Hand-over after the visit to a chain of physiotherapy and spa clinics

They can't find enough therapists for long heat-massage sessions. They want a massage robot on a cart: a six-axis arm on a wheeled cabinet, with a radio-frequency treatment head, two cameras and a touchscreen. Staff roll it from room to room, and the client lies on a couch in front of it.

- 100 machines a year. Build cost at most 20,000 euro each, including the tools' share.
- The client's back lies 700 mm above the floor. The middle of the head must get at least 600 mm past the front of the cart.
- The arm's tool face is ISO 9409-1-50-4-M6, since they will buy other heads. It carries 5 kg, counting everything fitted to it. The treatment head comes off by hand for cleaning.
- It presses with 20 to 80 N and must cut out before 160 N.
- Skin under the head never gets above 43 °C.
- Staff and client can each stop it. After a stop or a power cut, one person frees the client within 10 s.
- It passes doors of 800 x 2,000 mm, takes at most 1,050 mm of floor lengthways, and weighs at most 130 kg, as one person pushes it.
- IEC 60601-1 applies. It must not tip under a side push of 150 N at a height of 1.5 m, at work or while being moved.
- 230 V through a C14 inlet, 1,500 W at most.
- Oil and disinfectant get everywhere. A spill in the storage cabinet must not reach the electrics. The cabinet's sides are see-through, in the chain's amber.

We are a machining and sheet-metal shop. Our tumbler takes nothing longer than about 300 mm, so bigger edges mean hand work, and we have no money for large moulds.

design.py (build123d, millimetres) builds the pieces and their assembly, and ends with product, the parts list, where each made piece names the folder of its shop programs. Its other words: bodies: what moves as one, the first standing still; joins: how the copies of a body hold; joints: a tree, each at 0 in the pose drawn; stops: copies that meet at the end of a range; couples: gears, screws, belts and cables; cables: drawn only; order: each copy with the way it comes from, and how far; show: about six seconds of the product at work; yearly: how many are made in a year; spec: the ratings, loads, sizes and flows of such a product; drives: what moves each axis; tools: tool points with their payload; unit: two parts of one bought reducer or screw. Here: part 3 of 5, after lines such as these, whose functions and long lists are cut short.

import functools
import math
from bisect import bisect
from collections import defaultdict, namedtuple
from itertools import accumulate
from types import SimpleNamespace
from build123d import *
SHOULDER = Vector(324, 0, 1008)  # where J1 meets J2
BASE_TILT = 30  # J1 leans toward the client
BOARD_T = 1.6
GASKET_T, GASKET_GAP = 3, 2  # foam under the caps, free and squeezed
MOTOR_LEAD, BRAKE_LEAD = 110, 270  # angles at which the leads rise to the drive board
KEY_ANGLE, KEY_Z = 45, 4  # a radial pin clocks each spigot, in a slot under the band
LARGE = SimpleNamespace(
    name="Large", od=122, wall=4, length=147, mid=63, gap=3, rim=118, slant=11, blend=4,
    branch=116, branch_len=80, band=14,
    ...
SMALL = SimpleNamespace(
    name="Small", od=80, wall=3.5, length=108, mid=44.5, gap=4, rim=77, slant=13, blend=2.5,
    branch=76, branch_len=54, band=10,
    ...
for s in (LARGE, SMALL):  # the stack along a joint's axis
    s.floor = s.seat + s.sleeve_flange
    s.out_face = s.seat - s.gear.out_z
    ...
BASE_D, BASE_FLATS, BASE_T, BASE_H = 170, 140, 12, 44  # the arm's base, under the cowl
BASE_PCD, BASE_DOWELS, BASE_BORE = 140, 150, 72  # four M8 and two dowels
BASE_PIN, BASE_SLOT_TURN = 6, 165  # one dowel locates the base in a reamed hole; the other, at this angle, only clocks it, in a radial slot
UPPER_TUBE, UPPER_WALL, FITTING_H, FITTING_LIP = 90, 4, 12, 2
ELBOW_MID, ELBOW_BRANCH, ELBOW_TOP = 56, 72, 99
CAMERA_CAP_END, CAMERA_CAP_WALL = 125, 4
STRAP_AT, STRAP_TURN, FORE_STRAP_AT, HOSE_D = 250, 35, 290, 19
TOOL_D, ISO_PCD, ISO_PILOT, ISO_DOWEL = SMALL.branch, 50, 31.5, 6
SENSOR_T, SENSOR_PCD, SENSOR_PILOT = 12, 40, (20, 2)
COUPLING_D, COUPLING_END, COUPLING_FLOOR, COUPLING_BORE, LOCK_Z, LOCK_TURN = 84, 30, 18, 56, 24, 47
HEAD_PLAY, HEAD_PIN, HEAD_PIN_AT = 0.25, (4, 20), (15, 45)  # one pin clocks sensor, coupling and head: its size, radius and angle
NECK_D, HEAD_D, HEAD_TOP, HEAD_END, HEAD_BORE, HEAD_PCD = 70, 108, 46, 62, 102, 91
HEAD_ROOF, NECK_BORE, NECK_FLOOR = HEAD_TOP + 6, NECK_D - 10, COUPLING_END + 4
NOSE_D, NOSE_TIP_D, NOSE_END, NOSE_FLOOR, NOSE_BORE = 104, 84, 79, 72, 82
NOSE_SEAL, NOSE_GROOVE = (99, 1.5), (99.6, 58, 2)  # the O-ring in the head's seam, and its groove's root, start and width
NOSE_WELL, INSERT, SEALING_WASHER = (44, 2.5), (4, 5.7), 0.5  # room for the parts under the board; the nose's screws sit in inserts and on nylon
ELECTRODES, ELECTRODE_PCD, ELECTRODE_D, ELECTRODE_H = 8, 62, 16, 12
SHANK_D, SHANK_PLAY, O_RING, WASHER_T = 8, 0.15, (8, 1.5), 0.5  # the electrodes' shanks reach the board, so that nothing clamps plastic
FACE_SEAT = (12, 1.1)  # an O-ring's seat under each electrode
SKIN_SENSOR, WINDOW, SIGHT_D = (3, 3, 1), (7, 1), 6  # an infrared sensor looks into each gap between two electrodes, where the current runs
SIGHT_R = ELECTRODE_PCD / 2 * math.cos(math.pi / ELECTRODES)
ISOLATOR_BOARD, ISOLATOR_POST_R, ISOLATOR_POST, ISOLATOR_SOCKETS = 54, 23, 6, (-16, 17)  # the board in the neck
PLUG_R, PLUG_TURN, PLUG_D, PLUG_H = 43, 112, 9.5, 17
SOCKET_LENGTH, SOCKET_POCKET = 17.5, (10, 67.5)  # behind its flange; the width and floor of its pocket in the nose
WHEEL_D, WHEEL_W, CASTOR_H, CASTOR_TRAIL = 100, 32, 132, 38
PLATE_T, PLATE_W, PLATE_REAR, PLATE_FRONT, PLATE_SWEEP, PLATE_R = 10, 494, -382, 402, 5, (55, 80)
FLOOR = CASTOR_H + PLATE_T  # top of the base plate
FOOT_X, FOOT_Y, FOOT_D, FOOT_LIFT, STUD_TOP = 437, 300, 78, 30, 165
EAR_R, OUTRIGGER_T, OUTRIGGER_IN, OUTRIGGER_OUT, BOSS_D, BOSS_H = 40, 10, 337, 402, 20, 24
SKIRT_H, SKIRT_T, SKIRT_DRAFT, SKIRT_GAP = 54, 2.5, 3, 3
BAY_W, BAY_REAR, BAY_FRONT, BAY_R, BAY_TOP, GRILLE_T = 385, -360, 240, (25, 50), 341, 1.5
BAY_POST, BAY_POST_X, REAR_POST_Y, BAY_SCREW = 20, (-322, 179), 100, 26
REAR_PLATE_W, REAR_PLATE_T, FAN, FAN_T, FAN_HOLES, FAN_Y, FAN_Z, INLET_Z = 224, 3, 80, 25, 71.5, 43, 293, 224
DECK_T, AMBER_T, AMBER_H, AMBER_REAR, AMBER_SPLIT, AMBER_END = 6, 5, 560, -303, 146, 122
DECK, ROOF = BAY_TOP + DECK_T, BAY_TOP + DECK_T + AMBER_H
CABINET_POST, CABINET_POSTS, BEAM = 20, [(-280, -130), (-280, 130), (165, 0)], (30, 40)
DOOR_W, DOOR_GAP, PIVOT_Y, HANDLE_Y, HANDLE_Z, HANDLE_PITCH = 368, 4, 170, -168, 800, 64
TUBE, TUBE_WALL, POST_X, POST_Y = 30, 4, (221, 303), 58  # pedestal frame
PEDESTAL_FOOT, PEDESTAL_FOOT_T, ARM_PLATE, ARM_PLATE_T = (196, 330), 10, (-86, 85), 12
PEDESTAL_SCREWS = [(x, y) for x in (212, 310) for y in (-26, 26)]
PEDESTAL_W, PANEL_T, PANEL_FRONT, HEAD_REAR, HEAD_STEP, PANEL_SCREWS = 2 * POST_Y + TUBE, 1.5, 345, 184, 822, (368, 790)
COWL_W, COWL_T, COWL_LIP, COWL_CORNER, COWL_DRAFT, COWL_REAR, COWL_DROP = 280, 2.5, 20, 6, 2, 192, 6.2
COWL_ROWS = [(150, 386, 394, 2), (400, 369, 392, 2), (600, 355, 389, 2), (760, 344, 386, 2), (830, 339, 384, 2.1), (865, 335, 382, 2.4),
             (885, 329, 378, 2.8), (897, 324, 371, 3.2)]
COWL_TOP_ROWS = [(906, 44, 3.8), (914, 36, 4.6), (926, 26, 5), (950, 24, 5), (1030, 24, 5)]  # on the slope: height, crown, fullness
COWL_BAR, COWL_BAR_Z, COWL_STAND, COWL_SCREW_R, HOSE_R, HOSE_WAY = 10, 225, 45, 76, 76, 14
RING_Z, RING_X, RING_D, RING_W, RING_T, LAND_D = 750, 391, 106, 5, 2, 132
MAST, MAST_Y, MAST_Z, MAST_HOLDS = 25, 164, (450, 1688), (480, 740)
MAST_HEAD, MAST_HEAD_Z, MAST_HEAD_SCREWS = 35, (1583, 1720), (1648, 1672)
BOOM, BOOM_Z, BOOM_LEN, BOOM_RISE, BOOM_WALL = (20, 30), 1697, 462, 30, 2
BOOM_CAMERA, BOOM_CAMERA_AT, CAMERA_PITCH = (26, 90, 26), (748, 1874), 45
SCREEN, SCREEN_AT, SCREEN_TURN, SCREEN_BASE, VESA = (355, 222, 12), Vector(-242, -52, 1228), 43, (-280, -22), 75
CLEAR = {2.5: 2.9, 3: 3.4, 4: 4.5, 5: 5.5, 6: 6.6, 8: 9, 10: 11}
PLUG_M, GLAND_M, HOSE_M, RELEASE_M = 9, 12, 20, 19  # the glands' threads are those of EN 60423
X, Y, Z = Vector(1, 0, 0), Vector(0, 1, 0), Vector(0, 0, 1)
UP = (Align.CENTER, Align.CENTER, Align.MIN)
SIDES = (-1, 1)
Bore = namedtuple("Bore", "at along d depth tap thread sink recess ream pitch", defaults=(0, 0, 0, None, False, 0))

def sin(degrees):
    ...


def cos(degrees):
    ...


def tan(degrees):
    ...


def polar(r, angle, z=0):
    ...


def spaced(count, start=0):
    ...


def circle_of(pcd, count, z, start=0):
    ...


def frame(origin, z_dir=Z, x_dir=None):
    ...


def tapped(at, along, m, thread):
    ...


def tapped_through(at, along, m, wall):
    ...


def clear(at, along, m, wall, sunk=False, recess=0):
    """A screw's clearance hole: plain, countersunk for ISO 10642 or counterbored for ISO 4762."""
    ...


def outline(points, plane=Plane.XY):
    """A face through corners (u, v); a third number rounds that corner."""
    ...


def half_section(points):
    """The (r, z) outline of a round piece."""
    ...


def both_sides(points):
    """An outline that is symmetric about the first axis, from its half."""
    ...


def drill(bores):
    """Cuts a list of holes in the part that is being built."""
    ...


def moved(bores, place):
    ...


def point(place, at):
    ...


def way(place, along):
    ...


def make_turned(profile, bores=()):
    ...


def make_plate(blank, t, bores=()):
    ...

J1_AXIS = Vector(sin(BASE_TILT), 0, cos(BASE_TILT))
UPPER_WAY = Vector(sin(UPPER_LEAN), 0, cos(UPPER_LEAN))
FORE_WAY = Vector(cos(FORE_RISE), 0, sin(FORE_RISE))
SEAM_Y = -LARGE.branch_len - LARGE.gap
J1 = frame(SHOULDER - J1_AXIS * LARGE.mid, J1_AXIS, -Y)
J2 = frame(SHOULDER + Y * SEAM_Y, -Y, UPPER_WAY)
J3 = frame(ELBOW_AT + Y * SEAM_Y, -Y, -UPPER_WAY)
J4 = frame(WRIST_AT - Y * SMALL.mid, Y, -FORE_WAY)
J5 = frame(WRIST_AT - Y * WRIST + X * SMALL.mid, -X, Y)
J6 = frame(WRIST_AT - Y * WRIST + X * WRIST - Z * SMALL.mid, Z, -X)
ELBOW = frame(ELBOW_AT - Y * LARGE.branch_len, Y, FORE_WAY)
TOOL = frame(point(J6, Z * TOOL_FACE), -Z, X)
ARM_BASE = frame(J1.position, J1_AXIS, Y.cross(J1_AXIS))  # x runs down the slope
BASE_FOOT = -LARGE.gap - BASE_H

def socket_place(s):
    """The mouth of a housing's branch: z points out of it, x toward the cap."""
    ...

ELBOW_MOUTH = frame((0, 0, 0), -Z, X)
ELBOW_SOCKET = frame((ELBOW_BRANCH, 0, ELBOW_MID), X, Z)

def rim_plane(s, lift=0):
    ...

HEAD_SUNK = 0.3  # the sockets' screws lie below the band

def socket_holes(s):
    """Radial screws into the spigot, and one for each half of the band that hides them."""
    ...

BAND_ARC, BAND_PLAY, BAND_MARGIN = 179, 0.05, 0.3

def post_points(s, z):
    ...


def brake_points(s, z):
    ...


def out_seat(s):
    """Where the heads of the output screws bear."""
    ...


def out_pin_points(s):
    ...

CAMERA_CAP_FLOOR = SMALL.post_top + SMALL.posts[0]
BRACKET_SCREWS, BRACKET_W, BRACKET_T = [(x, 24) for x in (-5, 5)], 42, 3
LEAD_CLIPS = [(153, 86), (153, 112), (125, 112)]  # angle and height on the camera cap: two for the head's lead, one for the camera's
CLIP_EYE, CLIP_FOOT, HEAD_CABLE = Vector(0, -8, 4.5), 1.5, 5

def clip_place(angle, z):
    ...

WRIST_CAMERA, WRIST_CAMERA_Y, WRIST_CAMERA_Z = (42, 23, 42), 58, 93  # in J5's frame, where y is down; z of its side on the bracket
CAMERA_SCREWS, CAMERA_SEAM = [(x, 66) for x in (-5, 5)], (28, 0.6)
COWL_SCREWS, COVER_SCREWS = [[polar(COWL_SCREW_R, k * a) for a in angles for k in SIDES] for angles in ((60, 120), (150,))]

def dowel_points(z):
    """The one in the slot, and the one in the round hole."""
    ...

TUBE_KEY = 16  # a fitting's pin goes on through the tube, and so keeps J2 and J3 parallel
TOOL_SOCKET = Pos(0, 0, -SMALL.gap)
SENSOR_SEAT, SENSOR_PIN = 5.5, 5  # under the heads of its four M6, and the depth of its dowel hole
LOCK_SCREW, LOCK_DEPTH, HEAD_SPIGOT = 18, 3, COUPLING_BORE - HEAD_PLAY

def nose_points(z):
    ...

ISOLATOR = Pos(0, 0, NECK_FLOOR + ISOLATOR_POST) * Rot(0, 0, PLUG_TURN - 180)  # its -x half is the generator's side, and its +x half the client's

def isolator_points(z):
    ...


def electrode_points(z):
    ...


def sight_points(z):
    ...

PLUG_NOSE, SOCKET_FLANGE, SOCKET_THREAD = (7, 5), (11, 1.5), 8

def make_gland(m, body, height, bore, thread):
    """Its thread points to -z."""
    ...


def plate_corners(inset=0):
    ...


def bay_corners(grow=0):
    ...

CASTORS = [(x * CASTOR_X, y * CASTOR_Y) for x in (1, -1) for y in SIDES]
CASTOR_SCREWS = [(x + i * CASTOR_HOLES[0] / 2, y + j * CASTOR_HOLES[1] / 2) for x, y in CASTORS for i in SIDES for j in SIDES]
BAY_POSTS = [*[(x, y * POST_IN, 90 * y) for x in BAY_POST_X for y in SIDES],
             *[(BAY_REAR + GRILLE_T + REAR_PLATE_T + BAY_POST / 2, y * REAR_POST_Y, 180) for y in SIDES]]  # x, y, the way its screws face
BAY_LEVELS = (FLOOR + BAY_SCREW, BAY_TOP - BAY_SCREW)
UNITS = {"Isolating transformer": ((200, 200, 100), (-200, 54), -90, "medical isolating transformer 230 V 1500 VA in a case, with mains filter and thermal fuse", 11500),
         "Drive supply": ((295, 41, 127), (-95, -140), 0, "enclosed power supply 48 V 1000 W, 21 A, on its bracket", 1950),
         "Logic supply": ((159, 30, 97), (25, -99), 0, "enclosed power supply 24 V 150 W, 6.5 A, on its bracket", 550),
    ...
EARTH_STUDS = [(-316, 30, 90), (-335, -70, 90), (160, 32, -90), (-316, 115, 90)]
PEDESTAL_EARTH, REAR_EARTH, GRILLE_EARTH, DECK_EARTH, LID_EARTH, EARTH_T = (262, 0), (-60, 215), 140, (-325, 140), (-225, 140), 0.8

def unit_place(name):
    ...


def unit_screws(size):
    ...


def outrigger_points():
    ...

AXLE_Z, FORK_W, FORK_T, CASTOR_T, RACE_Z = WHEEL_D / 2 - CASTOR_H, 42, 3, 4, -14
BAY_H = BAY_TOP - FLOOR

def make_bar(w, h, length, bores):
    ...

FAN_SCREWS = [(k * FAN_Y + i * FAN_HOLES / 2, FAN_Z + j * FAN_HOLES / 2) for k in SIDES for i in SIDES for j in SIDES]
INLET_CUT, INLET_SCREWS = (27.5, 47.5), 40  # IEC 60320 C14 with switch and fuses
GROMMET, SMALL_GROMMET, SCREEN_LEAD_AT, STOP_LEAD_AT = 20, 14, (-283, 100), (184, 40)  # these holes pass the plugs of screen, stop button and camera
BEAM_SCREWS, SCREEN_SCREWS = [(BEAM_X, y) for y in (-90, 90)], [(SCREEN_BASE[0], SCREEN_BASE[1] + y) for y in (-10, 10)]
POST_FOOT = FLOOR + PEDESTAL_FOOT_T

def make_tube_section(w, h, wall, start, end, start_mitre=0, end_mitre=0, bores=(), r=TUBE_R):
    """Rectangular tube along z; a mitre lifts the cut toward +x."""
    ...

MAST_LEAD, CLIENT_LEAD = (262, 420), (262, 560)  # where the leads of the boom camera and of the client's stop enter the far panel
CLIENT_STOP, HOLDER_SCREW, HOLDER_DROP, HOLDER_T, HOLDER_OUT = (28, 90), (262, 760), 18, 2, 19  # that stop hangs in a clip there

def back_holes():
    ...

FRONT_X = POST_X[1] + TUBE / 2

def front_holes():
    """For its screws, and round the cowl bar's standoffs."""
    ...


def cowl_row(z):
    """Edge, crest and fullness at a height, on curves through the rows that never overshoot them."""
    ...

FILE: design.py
def cowl_x(y, z, wall=0):
    """The front of the cowl, or of the room a wall behind it."""
    def face(y, z):
        edge, crest, n = cowl_row(z)
        return crest - (crest - edge) * abs(2 * y / COWL_W) ** n
    return face(y, z) - wall * math.hypot(1, face(y + 0.5, z) - face(y - 0.5, z), face(y, z + 0.5) - face(y, z - 0.5))


def cowl_levels(count=64):
    """Heights at even steps along the cowl's edge."""
    fine = range(COWL_ROWS[0][0], COWL_TOP_ROWS[-1][0] + 1)
    run = [0, *accumulate(math.hypot(1, cowl_row(z + 1)[0] - cowl_row(z)[0]) for z in fine[:-1])]
    spots = [(min(bisect(run, s := run[-1] * k / (count - 1)), len(run) - 1) - 1, s) for k in range(count)]
    return [fine[i] + (s - run[i]) / (run[i + 1] - run[i]) for i, s in spots]


def cowl_section(z, wall):
    rim, side = cowl_row(z)[0] - COWL_LIP, COWL_W / 2 - wall
    lean = math.hypot(1, cowl_row(z + 0.5)[0] - cowl_row(z - 0.5)[0])
    turn, back = side - COWL_LIP * tan(COWL_DRAFT) / 2, rim - 2 * wall
    inner = turn - COWL_CORNER + wall
    crown = [Vector(cowl_x(inner * k / 8, z, wall), inner * k / 8, z) for k in range(-8, 9)]
    edges = [Edge.make_spline(crown, parameters=list(range(17))), Edge.make_line((back, side, z), (back, -side, z))]
    for k, end in zip(SIDES, (crown[0], crown[-1])):
        corner = Vector(cowl_x(turn, z, wall), k * turn, z)
        start = corner - X * (COWL_CORNER - wall) * lean
        edges += [Edge.make_bezier(end, corner, start), Edge.make_line(start, (back, k * side, z))]
    return Wire(edges)


@functools.cache
def cowl_body(wall):
    """The cowl's outer body, or the room in it, with the flat land for the ring."""
    with BuildPart() as body:
        add(Solid.make_loft([cowl_section(z, wall) for z in cowl_levels()]))
        top, r = RING_X - wall, LAND_D / 2 - 0.6 * wall
        revolve(frame((0, 0, RING_Z), X, Z) * half_section([(0, top - 26), (r + 13, top - 26), (r, top, 6 - wall), (0, top)]), Axis((0, 0, RING_Z), X))
    return body.part


COWL_BAR_X = FRONT_X + COWL_STAND + COWL_BAR / 2
COWL_BAR_LEN = COWL_W - 2 * COWL_T - 1.2
COWL_HOLE = LARGE.od + 2  # open to the rear, so that the cowl slides on under the finished arm
COVER_REAR = (COWL_REAR - point(ARM_BASE, Z * -COWL_DROP).X) / cos(BASE_TILT) + 2  # the cover of that slot
HOSE_GLAND, GLAND_SEAT, GLAND_NUT = (24, 7.5), 0.3 - COWL_DROP, -COWL_DROP - COWL_T - 0.75  # across flats and height; the levels where the cowl's crown bears
COWL_SEAT = BASE_FOOT + BASE_T + 26  # the tops of the standoffs under cowl and cover
FORMED_OVER = 0.06  # the sheet thins less where it meets the tool first


def cowl_holes():
    top = [*[clear(at - Z * (COWL_DROP - 1), -Z, 4, COWL_T + 2) for at in COWL_SCREWS], Bore(Vector(HOSE_R, 0, 1 - COWL_DROP), -Z, HOSE_M + 0.5, 8)]
    return moved(top, ARM_BASE) + [clear((COWL_BAR_X, k * (COWL_W / 2 + 0.5), COWL_BAR_Z), Y * -k, 4, COWL_T + 1) for k in SIDES]


def make_cowl():
    with BuildPart() as cowl:
        add(cowl_body(0))
        add(cowl_body(COWL_T), mode=Mode.SUBTRACT)
        split(bisect_by=Plane.XY.offset(FLOOR + SKIRT_H + 0.5), keep=Keep.TOP)
        split(bisect_by=Plane.YZ.offset(COWL_REAR), keep=Keep.TOP)
        with Locations(ARM_BASE):
            Cylinder(COWL_HOLE / 2, 40, mode=Mode.SUBTRACT)
            Box(COWL_HOLE, COWL_HOLE, 40, align=(Align.MAX, Align.CENTER, Align.CENTER), mode=Mode.SUBTRACT)
        drill(cowl_holes())
    return cowl.part


def cover_blank():
    with BuildSketch() as blank:
        with Locations((COVER_REAR, 0)):
            Rectangle(-COVER_REAR - 22, COWL_HOLE - 1, align=(Align.MIN, Align.CENTER))
        Circle(COWL_HOLE / 2, mode=Mode.SUBTRACT)
        with Locations(*COVER_SCREWS):
            Circle(CLEAR[4] / 2, mode=Mode.SUBTRACT)
    return blank.sketch


def make_cowl_cover():
    return make_plate(cover_blank(), COWL_T)


def cowl_bar_holes():
    return [tapped((0, 0, 0), Z, 4, 9), tapped((0, 0, COWL_BAR_LEN), -Z, 4, 9), *[clear((COWL_BAR / 2, 0, COWL_BAR_LEN / 2 + k * POST_Y), -X, 4, COWL_BAR) for k in SIDES]]


def make_cowl_bar():
    return make_bar(COWL_BAR, COWL_BAR, COWL_BAR_LEN, cowl_bar_holes())


def ring_blank():
    with BuildSketch() as blank:
        Circle(RING_D / 2)
        Circle(RING_D / 2 - RING_W, mode=Mode.SUBTRACT)
    return blank.sketch


def make_cowl_ring():
    return make_plate(ring_blank(), RING_T)


@functools.cache
def skirt_body(wall, below=0):
    with BuildPart() as body:
        levels = (-below, SKIRT_H - wall)
        loft([outline(plate_corners(wall + z * tan(SKIRT_DRAFT)), Plane.XY.offset(z)) for z in levels], ruled=True)
        fillet(body.faces().sort_by(Axis.Z)[-1].edges(), 6 - wall)
    return body.part


def skirt_window():
    side, (front, rear) = PEDESTAL_W / 2 + PANEL_T + 4, bay_corners(SKIRT_GAP)
    return both_sides([(PANEL_FRONT + 8, side, 6), (front[0], side), front, rear])

def skirt_holes():
    return [clear((x, k * PLATE_W / 2, BAY_SCREW), Y * -k, 4, SKIRT_T + 1) for x in BAY_POST_X for k in SIDES]


def make_skirt():
    with BuildPart() as skirt:
        add(skirt_body(0))
        add(skirt_body(SKIRT_T, 1), mode=Mode.SUBTRACT)
        extrude(outline(skirt_window()), amount=SKIRT_H + 1, mode=Mode.SUBTRACT)
        drill(skirt_holes())
    return skirt.part


GLAND_FLOOR = 1.5


def make_hose_gland():
    """The hose's end clicks into its mouth. It is low, so that the shoulder passes over it."""
    with BuildPart() as gland:
        add(make_gland(HOSE_M, *HOSE_GLAND, HOSE_WAY + 0.5, 11))
        with Locations((0, 0, GLAND_FLOOR)):
            Cylinder(HOSE_D / 2 + 0.2, HOSE_GLAND[1], align=UP, mode=Mode.SUBTRACT)
    return gland.part


# ---------------------------------------------------------------- Mast, boom and screen
MAST_WALL, SPACER_D, MAST_SPACER = 3, 22, MAST_Y - MAST / 2 - PEDESTAL_W / 2  # two spacers, welded to the far front post, carry the mast
NUT_BAR, NUT_BAR_Z = (8, 12), (MAST_HEAD_SCREWS[0] - 16, MAST_Z[1])  # takes the mast head's screws


def spacer_holes():
    return [tapped((0, 0, MAST_SPACER), -Z, 8, 16)]


def make_mast_spacer():
    with BuildPart() as spacer:
        Cylinder(SPACER_D / 2, MAST_SPACER, align=UP)
        drill(spacer_holes())
    return spacer.part


def nut_bar_holes():
    return [tapped_through((-NUT_BAR[0] / 2, 0, z - NUT_BAR_Z[0]), X, 4, NUT_BAR[0]) for z in MAST_HEAD_SCREWS]


def make_nut_bar():
    return make_bar(*NUT_BAR, NUT_BAR_Z[1] - NUT_BAR_Z[0], nut_bar_holes())


def mast_holes():
    return [*[clear((0, -MAST / 2, z), Y, 8, MAST_WALL) for z in MAST_HOLDS], *[Bore(Vector(0, MAST / 2, z), -Y, 13.5, MAST_WALL + 1) for z in MAST_HOLDS],
            *[clear((-MAST / 2, 0, z), X, 4, MAST_WALL) for z in MAST_HEAD_SCREWS]]


def make_mast():
    return make_tube_section(MAST, MAST, MAST_WALL, *MAST_Z, bores=mast_holes())


MAST_HEAD_WALL, MAST_HEAD_R = (MAST_HEAD - MAST - 0.4) / 2, 3


def mast_head_holes():
    return [*[clear((-MAST_HEAD / 2, 0, z), X, 4, MAST_HEAD_WALL) for z in MAST_HEAD_SCREWS], Bore(Vector(MAST_HEAD / 2, 0, BOOM_Z), -X, SMALL_GROMMET, MAST_HEAD_WALL + 1)]


def make_mast_head():
    return make_tube_section(MAST_HEAD, MAST_HEAD, MAST_HEAD_WALL, *MAST_HEAD_Z, 0, BOOM_RISE, mast_head_holes(), MAST_HEAD_R)


CLAMP_PLATE = (MAST_HEAD, 38, 4)


def clamp_plate_blank():
    with BuildSketch() as blank:
        RectangleRounded(*CLAMP_PLATE[:2], 3)
        with GridLocations(0, MAST_HEAD_SCREWS[1] - MAST_HEAD_SCREWS[0], 1, 2):
            Circle(CLEAR[4] / 2, mode=Mode.SUBTRACT)
    return blank.sketch


def make_clamp_plate():
    return make_plate(clamp_plate_blank(), CLAMP_PLATE[2])


BOOM_WAY = Vector(cos(BOOM_RISE), 0, sin(BOOM_RISE))
BOOM_PLACE = frame((POST_X[1] + MAST_HEAD / 2, MAST_Y, BOOM_Z), BOOM_WAY, BOOM_WAY.cross(Y))
BOOM_TIP = point(BOOM_PLACE, Z * BOOM_LEN)
LINK_SCREW, LINK_PLUG, LINK_T, LINK_FOOT, BOOM_LEAD = 9, 18, 8, 5, BOOM_LEN - 50
LINK_LENGTH, LINK_BLEND = 78, 3  # a tongue with an arched top


def boom_holes():
    return [clear((0, BOOM[0] / 2, BOOM_LEN - LINK_SCREW), -Y, 4, BOOM[0]), Bore(Vector(-BOOM[1] / 2, 0, BOOM_LEAD), X, SMALL_GROMMET, BOOM_WALL + 1)]


def make_boom():
    return make_tube_section(BOOM[1], BOOM[0], BOOM_WALL, 0, BOOM_LEN, BOOM_RISE, 0, boom_holes())


def camera_screws():
    return [Vector(BOOM_CAMERA_AT[0], MAST_Y + k * CAMERA_PITCH / 2, BOOM_CAMERA_AT[1] + BOOM_CAMERA[2] / 2) for k in SIDES]


def make_camera_link():
    """Plugs the boom's end and reaches down to the camera; the origin is the boom's tip."""
    tip, seat = Location(BOOM_PLACE.position * -1) * BOOM_PLACE, sum(camera_screws(), Vector()) / 2 - BOOM_TIP
    with BuildPart() as link:
        with BuildSketch(tip * Pos((BOOM[1] + BOOM[0] - LINK_LENGTH) / 2 - 2, 0)):
            SlotOverall(LINK_LENGTH, BOOM[0])
        extrude(amount=LINK_T)
        fillet(link.faces().sort_by(Axis((0, 0, 0), BOOM_WAY))[-1].edges(), LINK_BLEND)
        with Locations(tip * Pos(0, 0, -LINK_PLUG)):
            Box(BOOM[1] - 2 * BOOM_WALL - 0.6, BOOM[0] - 2 * BOOM_WALL - 0.2, LINK_PLUG, align=UP)
        with Locations(seat):
            Box(BOOM_CAMERA[0] - 4, CAMERA_PITCH + 12, LINK_FOOT, align=UP)
        split(bisect_by=Plane.XY.offset(seat.Z), keep=Keep.TOP)
        drill([clear(point(tip, (0, BOOM[0] / 2, -LINK_SCREW)), Y, 4, BOOM[0]), *[clear(at - BOOM_TIP, Z, 3, LINK_FOOT) for at in camera_screws()]])
    return link.part


def make_boom_camera():
    with BuildPart() as camera:
        Box(*BOOM_CAMERA)
        fillet(camera.edges().filter_by(Axis.Z), 7)
        with BuildSketch(Plane.XY.offset(-3)):  # the seam of its case
            Rectangle(*BOOM_CAMERA[:2])
            RectangleRounded(BOOM_CAMERA[0] - 1, BOOM_CAMERA[1] - 1, 6.5, mode=Mode.SUBTRACT)
        extrude(amount=0.8, mode=Mode.SUBTRACT)
        with Locations((BOOM_CAMERA[0] / 2, 0, 4)), GridLocations(0, 38, 1, 2):  # vents
            Box(3, 30, 2.5, mode=Mode.SUBTRACT)
        with Locations((0, 0, -BOOM_CAMERA[2] / 2)), GridLocations(0, 20, 1, 4):  # lenses and projector
            Cylinder(5, 2, mode=Mode.SUBTRACT)
        with Locations((0, 0, BOOM_CAMERA[2] / 2 - 4)), GridLocations(0, CAMERA_PITCH, 1, 2):
            Cylinder(1.5, 4, align=UP, mode=Mode.SUBTRACT)
    return camera.part


SCREEN_WAY = Vector(sin(SCREEN_TURN), -cos(SCREEN_TURN), 0)
SCREEN_PLACE = frame(SCREEN_AT, SCREEN_WAY, Z.cross(SCREEN_WAY))  # its face; y is up
SCREEN_FOOT = Vector(*SCREEN_BASE, ROOF + DECK_T)
DISPLAY, DISPLAY_RISE, VESA_T, SWIVEL_H = (346, 195), 9, 3, 36


PANE_ROOM, SCREEN_PADS = 1, [(-128, 56), (0, 116), (128, 56)]  # under its lower edge: middle and length


def make_screen():
    with BuildPart() as screen:
        with BuildSketch():
            RectangleRounded(*SCREEN[:2], 3)
        extrude(amount=-SCREEN[2])
        for x, length in SCREEN_PADS:
            with Locations((x, -SCREEN[1] / 2, -SCREEN[2] / 2)):
                Box(length, 3, SCREEN[2] - 4)
        with Locations((0, DISPLAY_RISE, 0)):
            Box(DISPLAY[0] + 2 * PANE_ROOM, DISPLAY[1] + 2 * PANE_ROOM, 2, mode=Mode.SUBTRACT)
        with Locations((0, 0, -SCREEN[2])), GridLocations(VESA, VESA, 2, 2):  # VESA 75
            Cylinder(2, 7, align=UP, mode=Mode.SUBTRACT)
    return screen.part


def make_display():
    with BuildPart() as glass:
        with Locations((0, DISPLAY_RISE, -1)):
            Box(*DISPLAY, 1, align=UP)
    return glass.part


def make_screen_plug():
    with BuildPart() as plug:
        with Locations((SCREEN[0] / 2 + 7, -70, -SCREEN[2] / 2)):
            Box(14, 54, 9)
    return plug.part


def make_screen_base():
    with BuildPart() as base:
        revolve(half_section([(0, 0), (18, 0), (18, SWIVEL_H), (8, SWIVEL_H), (8, SWIVEL_H + 14), (11, SWIVEL_H + 14), (11, SWIVEL_H + 17), (0, SWIVEL_H + 17)]), Axis.Z)
        with Locations(*[(x - SCREEN_BASE[0], y - SCREEN_BASE[1]) for x, y in SCREEN_SCREWS]):
            Cylinder(3, 14, align=UP, mode=Mode.SUBTRACT)
    return base.part


def make_screen_arm():
    """Lower arm, knuckle, upper arm and VESA plate; the origin is the foot of its swivel."""
    back = Location(-SCREEN_FOOT) * SCREEN_PLACE * Pos(0, 0, -SCREEN[2])
    head = point(back, (0, 0, -22))
    rows = [((0, 0, SWIVEL_H + 0.1), 18), ((-1, -1, 62), 18), ((-9, -7, 100), 19), ((-15, -12, 135), 19), ((-16, -12, 160), 18)]
    with BuildPart() as arm:
        loft([Plane(at) * Face(Wire.make_circle(r)) for at, r in rows])
        with Locations(frame((-16, -12, 168), Z.cross(SCREEN_WAY))):
            Cylinder(22, 42)
        loft([Plane(at) * Face(Wire.make_circle(14)) for at in ((-16, -12, 168), head + Z * 16)])
        with Locations(back):
            Cylinder(13, 24, align=(Align.CENTER, Align.CENTER, Align.MAX))
            Box(VESA + 15, VESA + 15, VESA_T, align=(Align.CENTER, Align.CENTER, Align.MAX))
            with GridLocations(VESA, VESA, 2, 2):
                Cylinder(CLEAR[4] / 2, 2 * VESA_T, mode=Mode.SUBTRACT)
        revolve(half_section([(0, SWIVEL_H), (8.1, SWIVEL_H), (8.1, SWIVEL_H + 13.9), (11.1, SWIVEL_H + 13.9), (11.1, SWIVEL_H + 17.1), (0, SWIVEL_H + 17.1)]), Axis.Z, mode=Mode.SUBTRACT)
    return arm.part


# ---------------------------------------------------------------- Standard parts
SOCKET_HEAD = {2.5: 4.5, 3: 5.5, 4: 7, 5: 8.5, 6: 10, 8: 13}
LOW_HEAD = {3: 2}  # DIN 7984
BUTTON_HEAD = {3: 5.7, 4: 7.6, 5: 9.5, 6: 10.5, 8: 14}
HEX_KEY = {2.5: 2, 3: 2.5, 4: 3, 5: 4, 6: 5, 8: 6}
STANDARD = {"Cap": "ISO4762", "Button": "ISO7380", "Sunk": "ISO10642"}


def make_screw(kind, m, length):
    r = m / 2
    if kind in ("Cap", "Low"):
        top = m if kind == "Cap" else LOW_HEAD[m]
        head = [(r, 0), (SOCKET_HEAD[m] / 2, 0), (SOCKET_HEAD[m] / 2, top - 0.1 * m), (SOCKET_HEAD[m] / 2 - 0.1 * m, top)]
    elif kind == "Button":
        rim = BUTTON_HEAD[m] / 2
        top, head = 0.55 * m, [(r, 0), (rim, 0), (rim, 0.08 * m), (0.8 * rim, 0.33 * m), (0.45 * rim, 0.55 * m)]
    else:
        top, head = 0, [(r, -0.62 * m), (1.12 * m, 0)]
    with BuildPart() as screw:
        revolve(half_section([(0, -length), (0.78 * r, -length), (r, 0.11 * m - length), *head, (0, top)]), Axis.Z)
        with BuildSketch(Plane.XY.offset(top)):
            RegularPolygon(HEX_KEY[m] / 2 * (1 if kind == "Cap" else 0.8), 6, major_radius=False)
        extrude(amount=-0.4 * m, mode=Mode.SUBTRACT)
    return screw.part


def make_nut(m, af, height):
    with BuildPart() as nut:
        with BuildSketch():
            RegularPolygon(af / 2, 6, major_radius=False)
            Circle(m / 2, mode=Mode.SUBTRACT)
        extrude(amount=height)
    return nut.part


def make_lock_nut(m, af, height, collar):
    with BuildPart() as nut:
        add(make_nut(m, af, height))
        revolve(half_section([(m / 2, height), (af / 2 - 0.2, height), (af / 2 - 0.2, collar, 0.8), (m / 2, collar)]), Axis.Z)
    return nut.part


def make_dowel(d, length):
    return make_turned([(0, 0), (0.4 * d, 0), (d / 2, 0.1 * d), (d / 2, length - 0.1 * d), (0.4 * d, length), (0, length)])


# ---------------------------------------------------------------- Where each copy goes, and in what order
PLACES, BODIES, JOINS = defaultdict(list), defaultdict(list, cart=[]), []


def xyz(v):
    return [round(c, 4) + 0 for c in Vector(v)]


def copy(piece, place, body="cart"):
    PLACES[piece].append(place)
    BODIES[body].append(f"{piece}-{len(PLACES[piece])}")
    return BODIES[body][-1]


def join(how, first, *others):
    JOINS.extend([first, other, how] for other in others)


def put(copies, along=None, travel=0):
    step = {"put": [copies] if isinstance(copies, str) else list(copies)}
    return step | {"from": xyz(along), "travel": round(travel, 1)} if along else step


def put_by(copies, *moves):
    return put(copies) | {"path": [xyz(move) for move in moves]}


def group(name, steps, along=None, travel=0):
    return [{"group": name, "steps": steps}, put("@" + name, along, travel)]


def screw_name(kind, m, length):
    return f"{kind} screw M{m}x{length}"


def screws(kind, m, length, seats, out, body="cart", place=Location(), then=None):
    """Screws whose heads bear at the seats and point along out; then: their way on, where they sit inside the frame."""
    along = way(place, out)
    names = [copy(screw_name(kind, m, length), frame(point(place, at), along), body) for at in seats]
    return put_by(names, along * (length + 2), then) if then else put(names, along, length + 2)


STANDOFFS = {"Standoff M3x20": (3, 5.5, 20, 8), "Standoff M3x12": (3, 5.5, 12, 6), "Standoff M2.5x18": (2.5, 4.5, 18, 6), "Standoff M2.5x6": (2.5, 4.5, 6, 5),
             "Standoff M4x26": (4, 7, 26, 8), "Standoff M4x50": (4, 7, 50, 10), "Standoff M4x45": (4, 7, 45, 8)}  # thread, across flats, length, stud


def standoffs(m, length, seats, out, body="cart", place=Location()):
    along = way(place, out)
    return put([copy(f"Standoff M{m}x{length}", frame(point(place, at), along), body) for at in seats], along, 60)


def dowel(d, length, place, body="cart"):
    return copy(f"Dowel {d}x{length}", place, body)


def key_pin(s, socket, spigot, body, length=None):
    """Presses the radial pin into a spigot that will sit in that socket."""
    length, out = length or s.key, polar(1, KEY_ANGLE)
    pin = dowel(s.pin, length, socket * frame(out * (s.spigot / 2 + s.key_out - length) - Z * KEY_Z, out), body)
    join("press", pin, spigot)
    return put(pin, way(socket, out), length)


def close_socket(s, place, body, band=None, dodge=0):
    """Radial screws into the spigot, then the two halves of the band; dodge: how far they step along the axis, half way in."""
    steps = [screws("Sunk", s.socket_m, s.socket_screw, [b.at + b.along * HEAD_SUNK], -b.along, body, place) for b in socket_holes(s)[:s.socket_n]]
    for angle in spaced(2):
        half = place * Rot(0, 0, angle)
        out = way(half, X) * s.branch / 4
        steps += [put_by(copy(band or f"{s.name} band", half, body), out, *[way(half, Z) * dodge] * bool(dodge), out),
                  screws("Button", 3, s.band_screw, [(s.branch / 2 + BAND_PLAY, 0, -s.band / 2)], X, body, half)]
    return steps


def in_socket(s, socket):
    return socket * Pos(0, 0, s.gap)


SOCKETS = {k: place * socket_place(s) for k, s, place in zip(range(1, 7), [LARGE] * 3 + [SMALL] * 3, (J1, J2, J3, J4, J5, J6))}
# Each joint: its size, the housing's place and body, the output's place and body, and the piece on the output.
Module = namedtuple("Module", "name s place body out_place out_body flange")
MODULES = [Module("J1", LARGE, J1, "shoulder", ARM_BASE, "cart", "Arm base"),
           Module("J2", LARGE, J2, "upper arm", in_socket(LARGE, SOCKETS[1]), "shoulder", "Large output flange"),
           Module("J3", LARGE, J3, "upper arm", in_socket(LARGE, ELBOW * ELBOW_MOUTH), "forearm", "Large output flange"),
           Module("J4", SMALL, J4, "forearm", in_socket(SMALL, SOCKETS[5]), "wrist 1", "Small output flange"),
           Module("J5", SMALL, J5, "wrist 1", in_socket(SMALL, SOCKETS[6]), "wrist 2", "Small output flange"),
           Module("J6", SMALL, J6, "wrist 2", frame(J6.position, Z, X), "tool", "Small output flange")]


def plan_module(j):
    """The steps that build a joint, which can then be run and tested alone, and those that cover it once its leads are plugged in."""
    s, axis, rotor_body = j.s, way(j.place, Z), j.name + " rotor"

    def fixed(piece, z=0):
        return copy(f"{s.name} {piece}", j.place * Pos(0, 0, z), j.body)

    def spinning(piece, z=0):
        return copy(f"{s.name} {piece}", j.place * Pos(0, 0, z), rotor_body)

    def output(piece, z=0):
        return copy(f"{s.name} {piece}", j.out_place * Pos(0, 0, z), j.out_body)

    def posts(z, length):
        return standoffs(s.post_m, length, post_points(s, z), Z, j.body, j.place)

    gear = [fixed("gear housing"), output("gear output"), spinning("gear input")]
    pins = [dowel(s.pin, s.out_pin, j.out_place * Pos(at - Z * s.pin_out), j.out_body) for at in out_pin_points(s)]
    shaft, rotor, sleeve, stator = spinning("rotor shaft"), spinning("rotor"), fixed("motor sleeve"), [fixed("stator"), fixed("windings")]
    flange, tube, seal = copy(j.flange, j.out_place, j.out_body), output("cable tube"), output("seam seal")
    rings, shield = [spinning("bearing inner ring", s.bearing_z), fixed("bearing outer ring", s.bearing_z)], fixed("end shield")
    shim, motor_ring = spinning("encoder shim", s.shaft_end), spinning("motor encoder ring")
    output_ring, hub = output("output encoder ring"), output("encoder hub")
    carrier, reader = fixed("encoder carrier"), fixed("encoder reader", s.reader_z)
    tube_rings = [output("tube bearing inner ring", s.carrier_top), fixed("tube bearing outer ring", s.carrier_top)]
    bush, outward = copy(f"{s.name} lead bush", j.place * frame((0, 0, s.lead_z + 1), polar(1, MOTOR_LEAD)), j.body), way(j.place, polar(1, MOTOR_LEAD))
    shaft_screws = screws(*s.shaft_screw, circle_of(s.gear.in_pcd, 3, s.shaft_seat), Z, rotor_body, j.place)
    sunk_in_shaft = s.shaft_seat < s.shaft_end
    join("glue", shaft, rotor, *[motor_ring] * sunk_in_shaft)
    join("glue", sleeve, stator[0], bush)
    join("glue", tube, flange, hub)
    join("glue", output_ring, hub)
    join("glue", carrier, reader, tube_rings[1])
    join("glue", rings[1], shield)
    join("glue", gear[1], *pins)
    join("press", seal, flange)
    join("press", rings[0], shaft)
    join("press", tube_rings[0], hub)
    drive = [put(gear), put(pins, -axis, s.out_pin), *group(j.name + " rotor on its shaft", [put(shaft), put(rotor, axis, 65)], axis, 10), *[shaft_screws] * sunk_in_shaft,
             *group(j.name + " stator in its sleeve", [put(sleeve), put(stator, -axis, 70)], axis, s.shaft_end), put(fixed("housing"), axis, s.shaft_end + 5),
             screws("Cap", s.gear.m, s.gear_screw, circle_of(s.gear.pcd, s.gear.n, s.seat - s.gear.flange, 180 / s.gear.n), -Z, j.body, j.place),
             put_by(bush, outward * ((s.sleeve - s.sleeve_mouth) / 2 + 0.3), axis * 60)]
    keyed = [] if j.name == "J1" else [key_pin(s, j.out_place * Pos(0, 0, -s.gap), flange, j.out_body)]
    out_end = [*group(j.name + " flange", [put(flange), put(seal, axis, 10), *keyed, put(tube, axis, 30)], -axis, s.tube_end + 15),
               screws("Cap", s.gear.m, s.out_screw, circle_of(s.gear.out_pcd, s.gear.n, out_seat(s)), -Z, j.out_body, j.out_place)]
    encoder = [put(carrier), put(tube_rings, axis, 10), put(reader, -axis, 30), *group(j.name + " hub", [put(hub), put(output_ring, -axis, 10)], -axis, 35)]
    cap_end = [put(rings, axis, 60), put(shield, axis, 60), posts(s.shield_top, s.posts[0]), put([fixed("brake"), spinning("brake disc")], axis, 50),
               screws("Cap", s.post_m, s.brake.screw, brake_points(s, s.shield_top + s.brake.t), Z, j.body, j.place),
               put(shim, axis, 35), put(motor_ring, axis, 35), *[shaft_screws] * (not sunk_in_shaft), *group(j.name + " encoder", encoder, axis, 55),
               posts(s.carrier_top, s.posts[1]), put(fixed("drive board", s.board_z), axis, 15)]
    grommet = copy(f"{'Elbow' if j.name == 'J3' else s.name} board grommet", j.place * Pos(0, 0, s.board_z), j.body)
    cover = [put(grommet, axis, 20), put(copy(f"{s.name} gasket", j.place * Location(rim_plane(s)), j.body), axis, 45)]
    if j.name == "J5":
        cap_end += [posts(s.board_z + BOARD_T, s.posts[0]), posts(CAMERA_CAP_FLOOR - s.posts[1], s.posts[1])]
        cover += [put(copy("Camera cap", j.place, j.body), axis, 55), screws("Cap", s.post_m, 8, post_points(s, CAMERA_CAP_END), Z, j.body, j.place)]
    else:
        cap_end += [posts(s.board_z + BOARD_T, s.posts[1])]
        cover += [put(fixed("cap"), axis, 40), screws("Cap", s.post_m, s.cap_screw, post_points(s, s.cap_seat), Z, j.body, j.place)]
    return SimpleNamespace(build=[*drive, *out_end, *cap_end], cover=cover, gear=gear, motor=[stator[0], rotor])


PLANS = {j.name: plan_module(j) for j in MODULES}
UPPER_STRAP = frame(SHOULDER + Y * (SEAM_Y - LARGE.mid) + UPPER_WAY * STRAP_AT, UPPER_WAY, Y.cross(UPPER_WAY) * cos(STRAP_TURN) + Y * sin(STRAP_TURN))
FORE_STRAP = frame(point(ELBOW, (FORE_STRAP_AT, 0, ELBOW_MID)), FORE_WAY, Y)


def plan_upper_arm():
    body = "upper arm"
    tube = copy("Upper tube", SOCKETS[2] * Pos(0, 0, FITTING_LIP - LARGE.band), body)
    holder, fittings = copy("Upper hose holder", UPPER_STRAP, body), [copy("Tube fitting", SOCKETS[k], body) for k in (2, 3)]
    join("glue", tube, *fittings)
    join("clamp", holder, tube)
    link = [put(tube), put(holder, UPPER_WAY, 120), put(fittings[0], -UPPER_WAY, 30), put(fittings[1], UPPER_WAY, 30),
            *[key_pin(LARGE, SOCKETS[k], fitting, body, TUBE_KEY) for k, fitting in zip((2, 3), fittings)]]
    return [*group("J2 joint", PLANS["J2"].build), *group("upper link", link, UPPER_WAY, 20), *close_socket(LARGE, SOCKETS[2], body),
            *group("J3 joint", PLANS["J3"].build, UPPER_WAY, 20), *close_socket(LARGE, SOCKETS[3], body)]


def plan_forearm():
    tube, holder = copy("Forearm tube", ELBOW * ELBOW_SOCKET, "forearm"), copy("Forearm hose holder", FORE_STRAP, "forearm")
    seal = copy("Forearm seal", ELBOW * ELBOW_SOCKET, "forearm")
    join("clamp", holder, tube)
    join("press", seal, tube)
    link = [put(tube), put(seal, -FORE_WAY, 15), put(holder, FORE_WAY, 60), *[key_pin(SMALL, socket, tube, "forearm") for socket in (ELBOW * ELBOW_SOCKET, SOCKETS[4])]]
    return [put(copy("Elbow", ELBOW, "forearm")), *group("forearm link", link, FORE_WAY, 15), *close_socket(SMALL, ELBOW * ELBOW_SOCKET, "forearm"),
            *group("J4 joint", PLANS["J4"].build, FORE_WAY, 15), *close_socket(SMALL, SOCKETS[4], "forearm"),
            *group("J5 joint", PLANS["J5"].build, -Y, 15), *close_socket(SMALL, SOCKETS[5], "wrist 1"),
            *group("J6 joint", PLANS["J6"].build, X, 15), *close_socket(SMALL, SOCKETS[6], "wrist 2"),
            put(copy("Tool flange", MODULES[-1].out_place, "tool"), -Z, 15), *close_socket(SMALL, MODULES[-1].out_place * TOOL_SOCKET, "tool", "Tool band")]


def plan_wrist_camera():
    body, steps = "wrist 1", []
    for k, place in enumerate(J5 * clip_place(*clip) for clip in LEAD_CLIPS):
        steps += [put(copy("Lead clip" if k else "Strain relief", place, body), way(place, Z), 8), screws("Button", 3, 5, [Z * CLIP_FOOT], Z, body, place)]
    camera = [put(copy("Camera bracket", J5, body)), put([copy("Wrist camera", J5, body), copy("Wrist camera lens", J5, body)], X, 10),
              screws("Button", 3, 8, [(x, y, WRIST_CAMERA_Z + BRACKET_T) for x, y in CAMERA_SCREWS], Z, body, J5)]
    return [*steps, *group("wrist camera", camera, -X, 10), screws("Button", 3, 8, [(x, y, CAMERA_CAP_END + BRACKET_T) for x, y in BRACKET_SCREWS], Z, body, J5)]


def plan_arm():
    """Each lead is threaded as its two joints are put together; the caps go on last."""
    badge = copy("Cap badge", J3 * Pos(0, 0, LARGE.length), "upper arm")
    join("glue", badge, "Large cap-3")
    return [*group("upper arm", plan_upper_arm()), *group("forearm and wrist", plan_forearm(), Y, 20), *close_socket(LARGE, ELBOW * ELBOW_MOUTH, "forearm"),
            *group("J1 joint", PLANS["J1"].build, Y, 20), *close_socket(LARGE, SOCKETS[1], "shoulder", dodge=8),
            *[step for j in MODULES for step in PLANS[j.name].cover], put(badge, -Y, 5), *plan_wrist_camera()]


def plan_tool():
    def part(piece, place=Location()):
        return copy(piece, TOOL * place, "tool")

    lock_r, plug_place = HEAD_SPIGOT / 2 - LOCK_DEPTH - 0.06, frame(polar(PLUG_R, PLUG_TURN, HEAD_TOP), -Z)
    board, coupling, nose = part("Head board", frame((0, 0, NOSE_FLOOR), -Z, X)), part("Coupling"), part("Head nose")
    sensors = [part("Skin sensor", Rot(0, 0, angle) * Pos(SIGHT_R, 0, NOSE_FLOOR)) for angle in spaced(ELECTRODES)]
    windows = [part("Sensor window", Pos(at)) for at in sight_points(NOSE_END - WINDOW[1])]
    inserts = [part("Insert M3", frame(at, -Z)) for at in nose_points(HEAD_ROOF)]
    pin = dowel(*HEAD_PIN, TOOL * Pos(polar(*HEAD_PIN_AT, SENSOR_T - SENSOR_PIN)), "tool")
    join("solder", board, *sensors)
    join("glue", nose, *windows)
    join("press", nose, *inserts)
    join("press", pin, coupling)
    front = [put(nose), put(inserts, Z, 10), put(windows, -Z, 5), put(part("Nose O-ring", Pos(0, 0, NOSE_GROOVE[1] + NOSE_GROOVE[2] / 2)), Z, 12),
             *group("head board", [put(board), put(sensors, -Z, 5)], Z, 25),
             put([part("O-ring", Pos(at)) for at in electrode_points(NOSE_END - (FACE_SEAT[1] - SHANK_PLAY) / 2)], -Z, 5),
             put([part("Electrode", Pos(at)) for at in electrode_points(NOSE_FLOOR)], -Z, 10),
             put([part("Wave washer", frame(at, -Z)) for at in electrode_points(NOSE_FLOOR - BOARD_T)], Z, 22),
             put([part("Electrode probe", frame(at, -Z)) for at in electrode_points(NOSE_FLOOR - BOARD_T - WASHER_T)], Z, 40)]
    head = [put(part("Head body")), put(part("Head socket", plug_place), Z, SOCKET_LENGTH + 2),
            standoffs(2.5, ISOLATOR_POST, isolator_points(-ISOLATOR_POST), Z, "tool", TOOL * ISOLATOR), put(part("Isolator board", ISOLATOR), -Z, 30),
            screws("Cap", 2.5, 6, isolator_points(BOARD_T), Z, "tool", TOOL * ISOLATOR), *group("nose", front, -Z, 15),
            put([part("Sealing washer", frame(at, -Z)) for at in nose_points(HEAD_TOP)], Z, 5), screws("Cap", 3, 12, nose_points(HEAD_TOP - SEALING_WASHER), -Z, "tool", TOOL)]
    return [put(part("Force sensor"), -Z, 10), screws("Cap", 6, 14, circle_of(ISO_PCD, 4, SENSOR_SEAT, 45), Z, "tool", TOOL),
            *group("coupling", [put(coupling), put(pin, -Z, 15)], -Z, 10), screws("Sunk", 4, 12, circle_of(SENSOR_PCD, 4, COUPLING_FLOOR), Z, "tool", TOOL),
            *group("head", head, -Z, 15),
            *[put(part("Lock screw", frame(polar(lock_r, a, LOCK_Z), polar(1, a))), way(TOOL, polar(1, a)), 20) for a in spaced(2, -LOCK_TURN)],
            put_by(part("Head plug", plug_place), Z * (PLUG_NOSE[1] + 3), way(TOOL, polar(20, PLUG_TURN)))]


FEET = [(x * FOOT_X, y * FOOT_Y) for x in (1, -1) for y in SIDES]
CASTOR_NAMES = ["near front", "far front", "near rear", "far rear"]
REAR_PLACE = frame((BAY_REAR + GRILLE_T, 0, 0), X, Y)


def castor_place(x, y):
    return Pos(x, y, CASTOR_H) * Rot(0, 0, 90 * (x < 0))


def axle_place(x, y):
    return castor_place(x, y) * frame((-CASTOR_TRAIL * (x < 0), 0, AXLE_Z), Y)


def plan_chassis():
    under = CASTOR_H - OUTRIGGER_T
    steps = [put(copy("Base plate", Pos(0, 0, CASTOR_H))), put([copy("Bay post", Pos(x, y, FLOOR) * Rot(0, 0, turn)) for x, y, turn in BAY_POSTS], Z, 10),
             screws("Sunk", 6, 20, [(x, y, CASTOR_H) for x, y, _ in BAY_POSTS], -Z)]
    for end, turn, feet in (("front", 0, FEET[:2]), ("rear", 180, FEET[2:])):
        bar, bosses = copy("Outrigger", Pos(0, 0, under) * Rot(0, 0, turn)), [copy("Foot boss", Pos(x, y, under - BOSS_H)) for x, y in feet]
        join("weld", bar, *bosses)
        steps += group(end + " outrigger", [put(bar), put(bosses, -Z, 10)], -Z, 10)
    steps.append(screws("Cap", 8, 18, [(x, y, under) for x, y in outrigger_points()], -Z))
    for name, (x, y), foot in zip(CASTOR_NAMES, CASTORS, FEET):
        kind, place = "Fixed" if x > 0 else "Swivel", castor_place(x, y)
        fork = [copy("Fixed fork", place)] if x > 0 else [copy("Swivel plate", Pos(x, y, CASTOR_H)), copy("Swivel fork", place, name + " swivel")]
        steps += [put(fork + [copy(f"{kind} {piece}", axle_place(x, y), name + " wheel") for piece in ("wheel", "tyre")], -Z, 10),
                  put([copy(piece, Pos(*foot, FOOT_LIFT), name + " foot") for piece in ("Foot", "Foot pad")], -Z, STUD_TOP - under + BOSS_H + 2)]
    return steps + [screws("Cap", 8, 12, [(x, y, CASTOR_H - CASTOR_T) for x, y in CASTOR_SCREWS], -Z)]


BASE_EARTHS = [Pos(x, y, FLOOR) * Rot(0, 0, turn) for x, y, turn in EARTH_STUDS]
GRILLE_EARTHS = {k: frame((BAY_REAR + GRILLE_T, k * GRILLE_EARTH, FLOOR + BAY_H / 2), X, -Z) for k in SIDES}
EARTHS = SimpleNamespace(pedestal=Pos(*PEDESTAL_EARTH, POST_FOOT) * Rot(0, 0, 180), rear=REAR_PLACE * Pos(*REAR_EARTH, REAR_PLATE_T),
                         deck=frame((*DECK_EARTH, BAY_TOP), -Z, X), lid=frame((*LID_EARTH, DECK + GASKET_GAP), -Z, X))


def earth_terminal(place):
    """The toothed washer lies under the terminal, and bites through the coat."""
    return [put(copy("Lock washer", place), way(place, Z), 12), put(copy("Earth terminal", place * Pos(0, 0, EARTH_T)), way(place, Z), 12)]


def earth_stud(place, then=None, length=10):
    return [*earth_terminal(place), screws("Cap", 5, length, [Z * 2 * EARTH_T], Z, place=place, then=then)]


def earth_bolt(place, sheet):
    return [screws("Button", 5, 12, [Z * -sheet], -Z, place=place), *earth_terminal(place), put(copy("Nut M5", place * Pos(0, 0, 2 * EARTH_T)), way(place, Z), 12)]

def plan_far_side(panel):
    """The client's stop hangs on the far panel."""
    outside = PEDESTAL_W / 2 + PANEL_T
    gland, screw = [Vector(x, outside, z) for x, z in (CLIENT_LEAD, HOLDER_SCREW)]
    holder = copy("Stop holder", Pos(screw))
    grip = copy("Client stop", Pos(screw + Y * HOLDER_OUT - Z * HOLDER_DROP))
    join("clamp", holder, grip)
    return [put(panel), put(copy("Lead gland", frame(gland, Y)), Y, 10), put(copy("Lead gland nut", frame(gland - Y * PANEL_T, -Y)), -Y, 10), put(holder, Y, 5),
            screws("Button", 4, 8, [screw + Y * HOLDER_T], Y), put(copy("Nut M4", frame(screw - Y * PANEL_T, -Y)), -Y, 8), put(grip, Z, CLIENT_STOP[1] + 10)]


def plan_pedestal():
    foot, plate = copy("Pedestal foot", Pos(0, 0, FLOOR)), copy("Arm plate", ARM_BASE * Pos(0, 0, BASE_FOOT - ARM_PLATE_T))
    posts = [copy(name, Pos(x, k * POST_Y, POST_FOOT)) for name, x in zip(("Rear post", "Front post"), POST_X) for k in SIDES]
    join("weld", foot, *posts)
    join("weld", plate, *posts)
    spacers = [copy("Mast spacer", frame((POST_X[1], PEDESTAL_W / 2, z), Y)) for z in MAST_HOLDS]
    join("weld", posts[-1], *spacers)
    steps = [*group("pedestal", [put(foot), put(posts, Z, 10), put(plate, J1_AXIS, 10), put(spacers, Y, 10)], Z, 10),
             screws("Cap", 8, 18, [(x, y, POST_FOOT) for x, y in PEDESTAL_SCREWS], Z, then=X * 150), *earth_stud(EARTHS.pedestal, X * 150)]
    for k, name in zip(SIDES, ("Near pedestal side", "Far pedestal side")):
        outside = k * (PEDESTAL_W / 2 + PANEL_T)
        panel = copy(name, frame((0, max(outside, -PEDESTAL_W / 2), 0), -Y, X))
        steps += group("far side", plan_far_side(panel), Y, MAST_SPACER + 15) if k > 0 else [put(panel, -Y, 10)]
        steps.append(screws("Button", 4, 6, [(x, outside, z) for x in POST_X for z in PANEL_SCREWS], Y * k))
    return [*steps, put(copy("Pedestal front", Location()), X, 35), screws("Button", 4, 6, [b.at for b in front_holes()[0]], X)]


def plan_bay():
    steps = [step for place in BASE_EARTHS for step in earth_stud(place)]
    for name, (size, *_) in UNITS.items():
        steps += [put(copy(name, unit_place(name)), Z, BAY_H + 5), screws("Cap", 4, 10, [(x, y, 2) for x, y in unit_screws(size)], Z, place=unit_place(name))]
    fans = [put(copy("Rear plate", REAR_PLACE)), put([copy("Fan", REAR_PLACE * Pos(k * FAN_Y, FAN_Z, REAR_PLATE_T)) for k in SIDES], X, 10),
            screws("Button", 4, 35, [(y, z, 0) for y, z in FAN_SCREWS], -Z, place=REAR_PLACE),
            put([copy("Lock nut M4", REAR_PLACE * Pos(y, z, REAR_PLATE_T + FAN_T)) for y, z in FAN_SCREWS], X, 10), *earth_bolt(EARTHS.rear, REAR_PLATE_T)]
    steps += group("rear plate", fans, -X, 30)
    for k in SIDES:
        steps += [put(copy("Grille", Pos(0, 0, FLOOR + BAY_H / 2) * Rot(90 + 90 * k, 0, 0)), Z, BAY_H + 5),
                  screws("Button", 4, 10, [(x, k * BAY_W / 2, BAY_LEVELS[1]) for x in BAY_POST_X], Y * k),
                  standoffs(4, 50, [(x, k * BAY_W / 2, BAY_LEVELS[0]) for x in BAY_POST_X], Y * k), *earth_bolt(GRILLE_EARTHS[k], GRILLE_T)]
    skirt_side = PLATE_W / 2 - (BAY_SCREW - BUTTON_HEAD[4] / 2) * tan(SKIRT_DRAFT)
    return [*steps, screws("Button", 4, 12, [(BAY_REAR, k * REAR_POST_Y, z) for k in SIDES for z in BAY_LEVELS], -X),
            put_by(copy("Skirt", Pos(0, 0, FLOOR)), Z * 215, X * 130, Z * 650),
            *[screws("Button", 4, 10, [(x, k * skirt_side, BAY_LEVELS[0]) for x in BAY_POST_X], Y * k) for k in SIDES],
            put(copy("Mains inlet", REAR_PLACE * Pos(0, INLET_Z, 0)), -X, 35),
            screws("Button", 3, 6, [(k * INLET_SCREWS / 2, INLET_Z, -3) for k in SIDES], -Z, place=REAR_PLACE)]


COWL_SWING = 3  # its foot swings clear of the skirt, and then it slides down the slope


def plan_front():
    """The finished arm goes on its dowels with four bolts from above; then the cowl slides on under it."""
    flange_top, down_slope = BASE_FOOT + BASE_T, way(ARM_BASE, X)
    dowels = [dowel(BASE_PIN, 24, ARM_BASE * Pos(at)) for at in dowel_points(BASE_FOOT - BASE_T)]
    cowl, ring = copy("Cowl", Location()), copy("Cowl ring", frame((RING_X, 0, RING_Z), X))
    join("press", "Arm plate-1", *dowels)
    join("glue", ring, cowl)
    steps = [put(dowels, J1_AXIS, 15), *group("arm", plan_arm(), J1_AXIS, 20)]
    for k in SIDES:
        steps.append(screws("Cap", 8, 22, [at for at in circle_of(BASE_PCD, 4, flange_top, 45) if k * at.X > 0], Z, place=ARM_BASE, then=down_slope * 120 * k))
    steps += [put_by(copy("Standoff M4x26", ARM_BASE * Pos(at + Z * flange_top)), J1_AXIS * 10, down_slope * math.copysign(120, at.X)) for at in COWL_SCREWS + COVER_SCREWS]
    fitted = [put(cowl), put(ring, X, 5), put(copy("Hose gland", ARM_BASE * Pos(HOSE_R, 0, GLAND_SEAT)), J1_AXIS, 15),
              put(copy("Hose gland nut", ARM_BASE * frame((HOSE_R, 0, GLAND_NUT), -Z, Y)), -J1_AXIS, 10)]
    swing = {"at": xyz(point(ARM_BASE, (COVER_REAR, 0, -COWL_DROP - COWL_T))), "axis": xyz(-Y), "angle": COWL_SWING}
    slide = Vector(cos(BASE_TILT - COWL_SWING), 0, -sin(BASE_TILT - COWL_SWING))
    steps += [standoffs(4, COWL_STAND, [(FRONT_X, k * POST_Y, COWL_BAR_Z) for k in SIDES], X),
              put(copy("Cowl bar", frame((COWL_BAR_X, -COWL_BAR_LEN / 2, COWL_BAR_Z), Y, X)), X, 10),
              screws("Button", 4, 16, [(COWL_BAR_X + COWL_BAR / 2, k * POST_Y, COWL_BAR_Z) for k in SIDES], X),
              {"group": "cowl", "steps": fitted}, put_by("@cowl", slide * 220, X * 150) | {"turn": swing}]
    for k in SIDES:
        steps += [screws("Button", 4, 8, [at + Z * (COWL_SEAT + COWL_T + 2 * FORMED_OVER) for at in COWL_SCREWS if k * at.X > 0], Z, place=ARM_BASE, then=down_slope * 120 * k),
                  screws("Button", 4, 10, [(COWL_BAR_X, k * (COWL_W / 2 + FORMED_OVER), COWL_BAR_Z)], Y * k)]
    return [*steps, put(copy("Cowl cover", ARM_BASE * Pos(0, 0, COWL_SEAT)), -down_slope, 100),
            screws("Button", 4, 8, [at + Z * (COWL_SEAT + COWL_T) for at in COVER_SCREWS], Z, place=ARM_BASE),
            put(copy("Pedestal back", Location()), -X, 10), screws("Button", 4, 6, [b.at for b in back_holes()], -X)]


CATCH_AT, MAGNET, STRIKER = Vector(CABINET_POSTS[0][0] - CABINET_POST / 2, CABINET_POSTS[0][1], HANDLE_Z), (8, 4), (10, 4)
BADGE_AT, BOOM_BADGE_AT = (-250, 858), 80
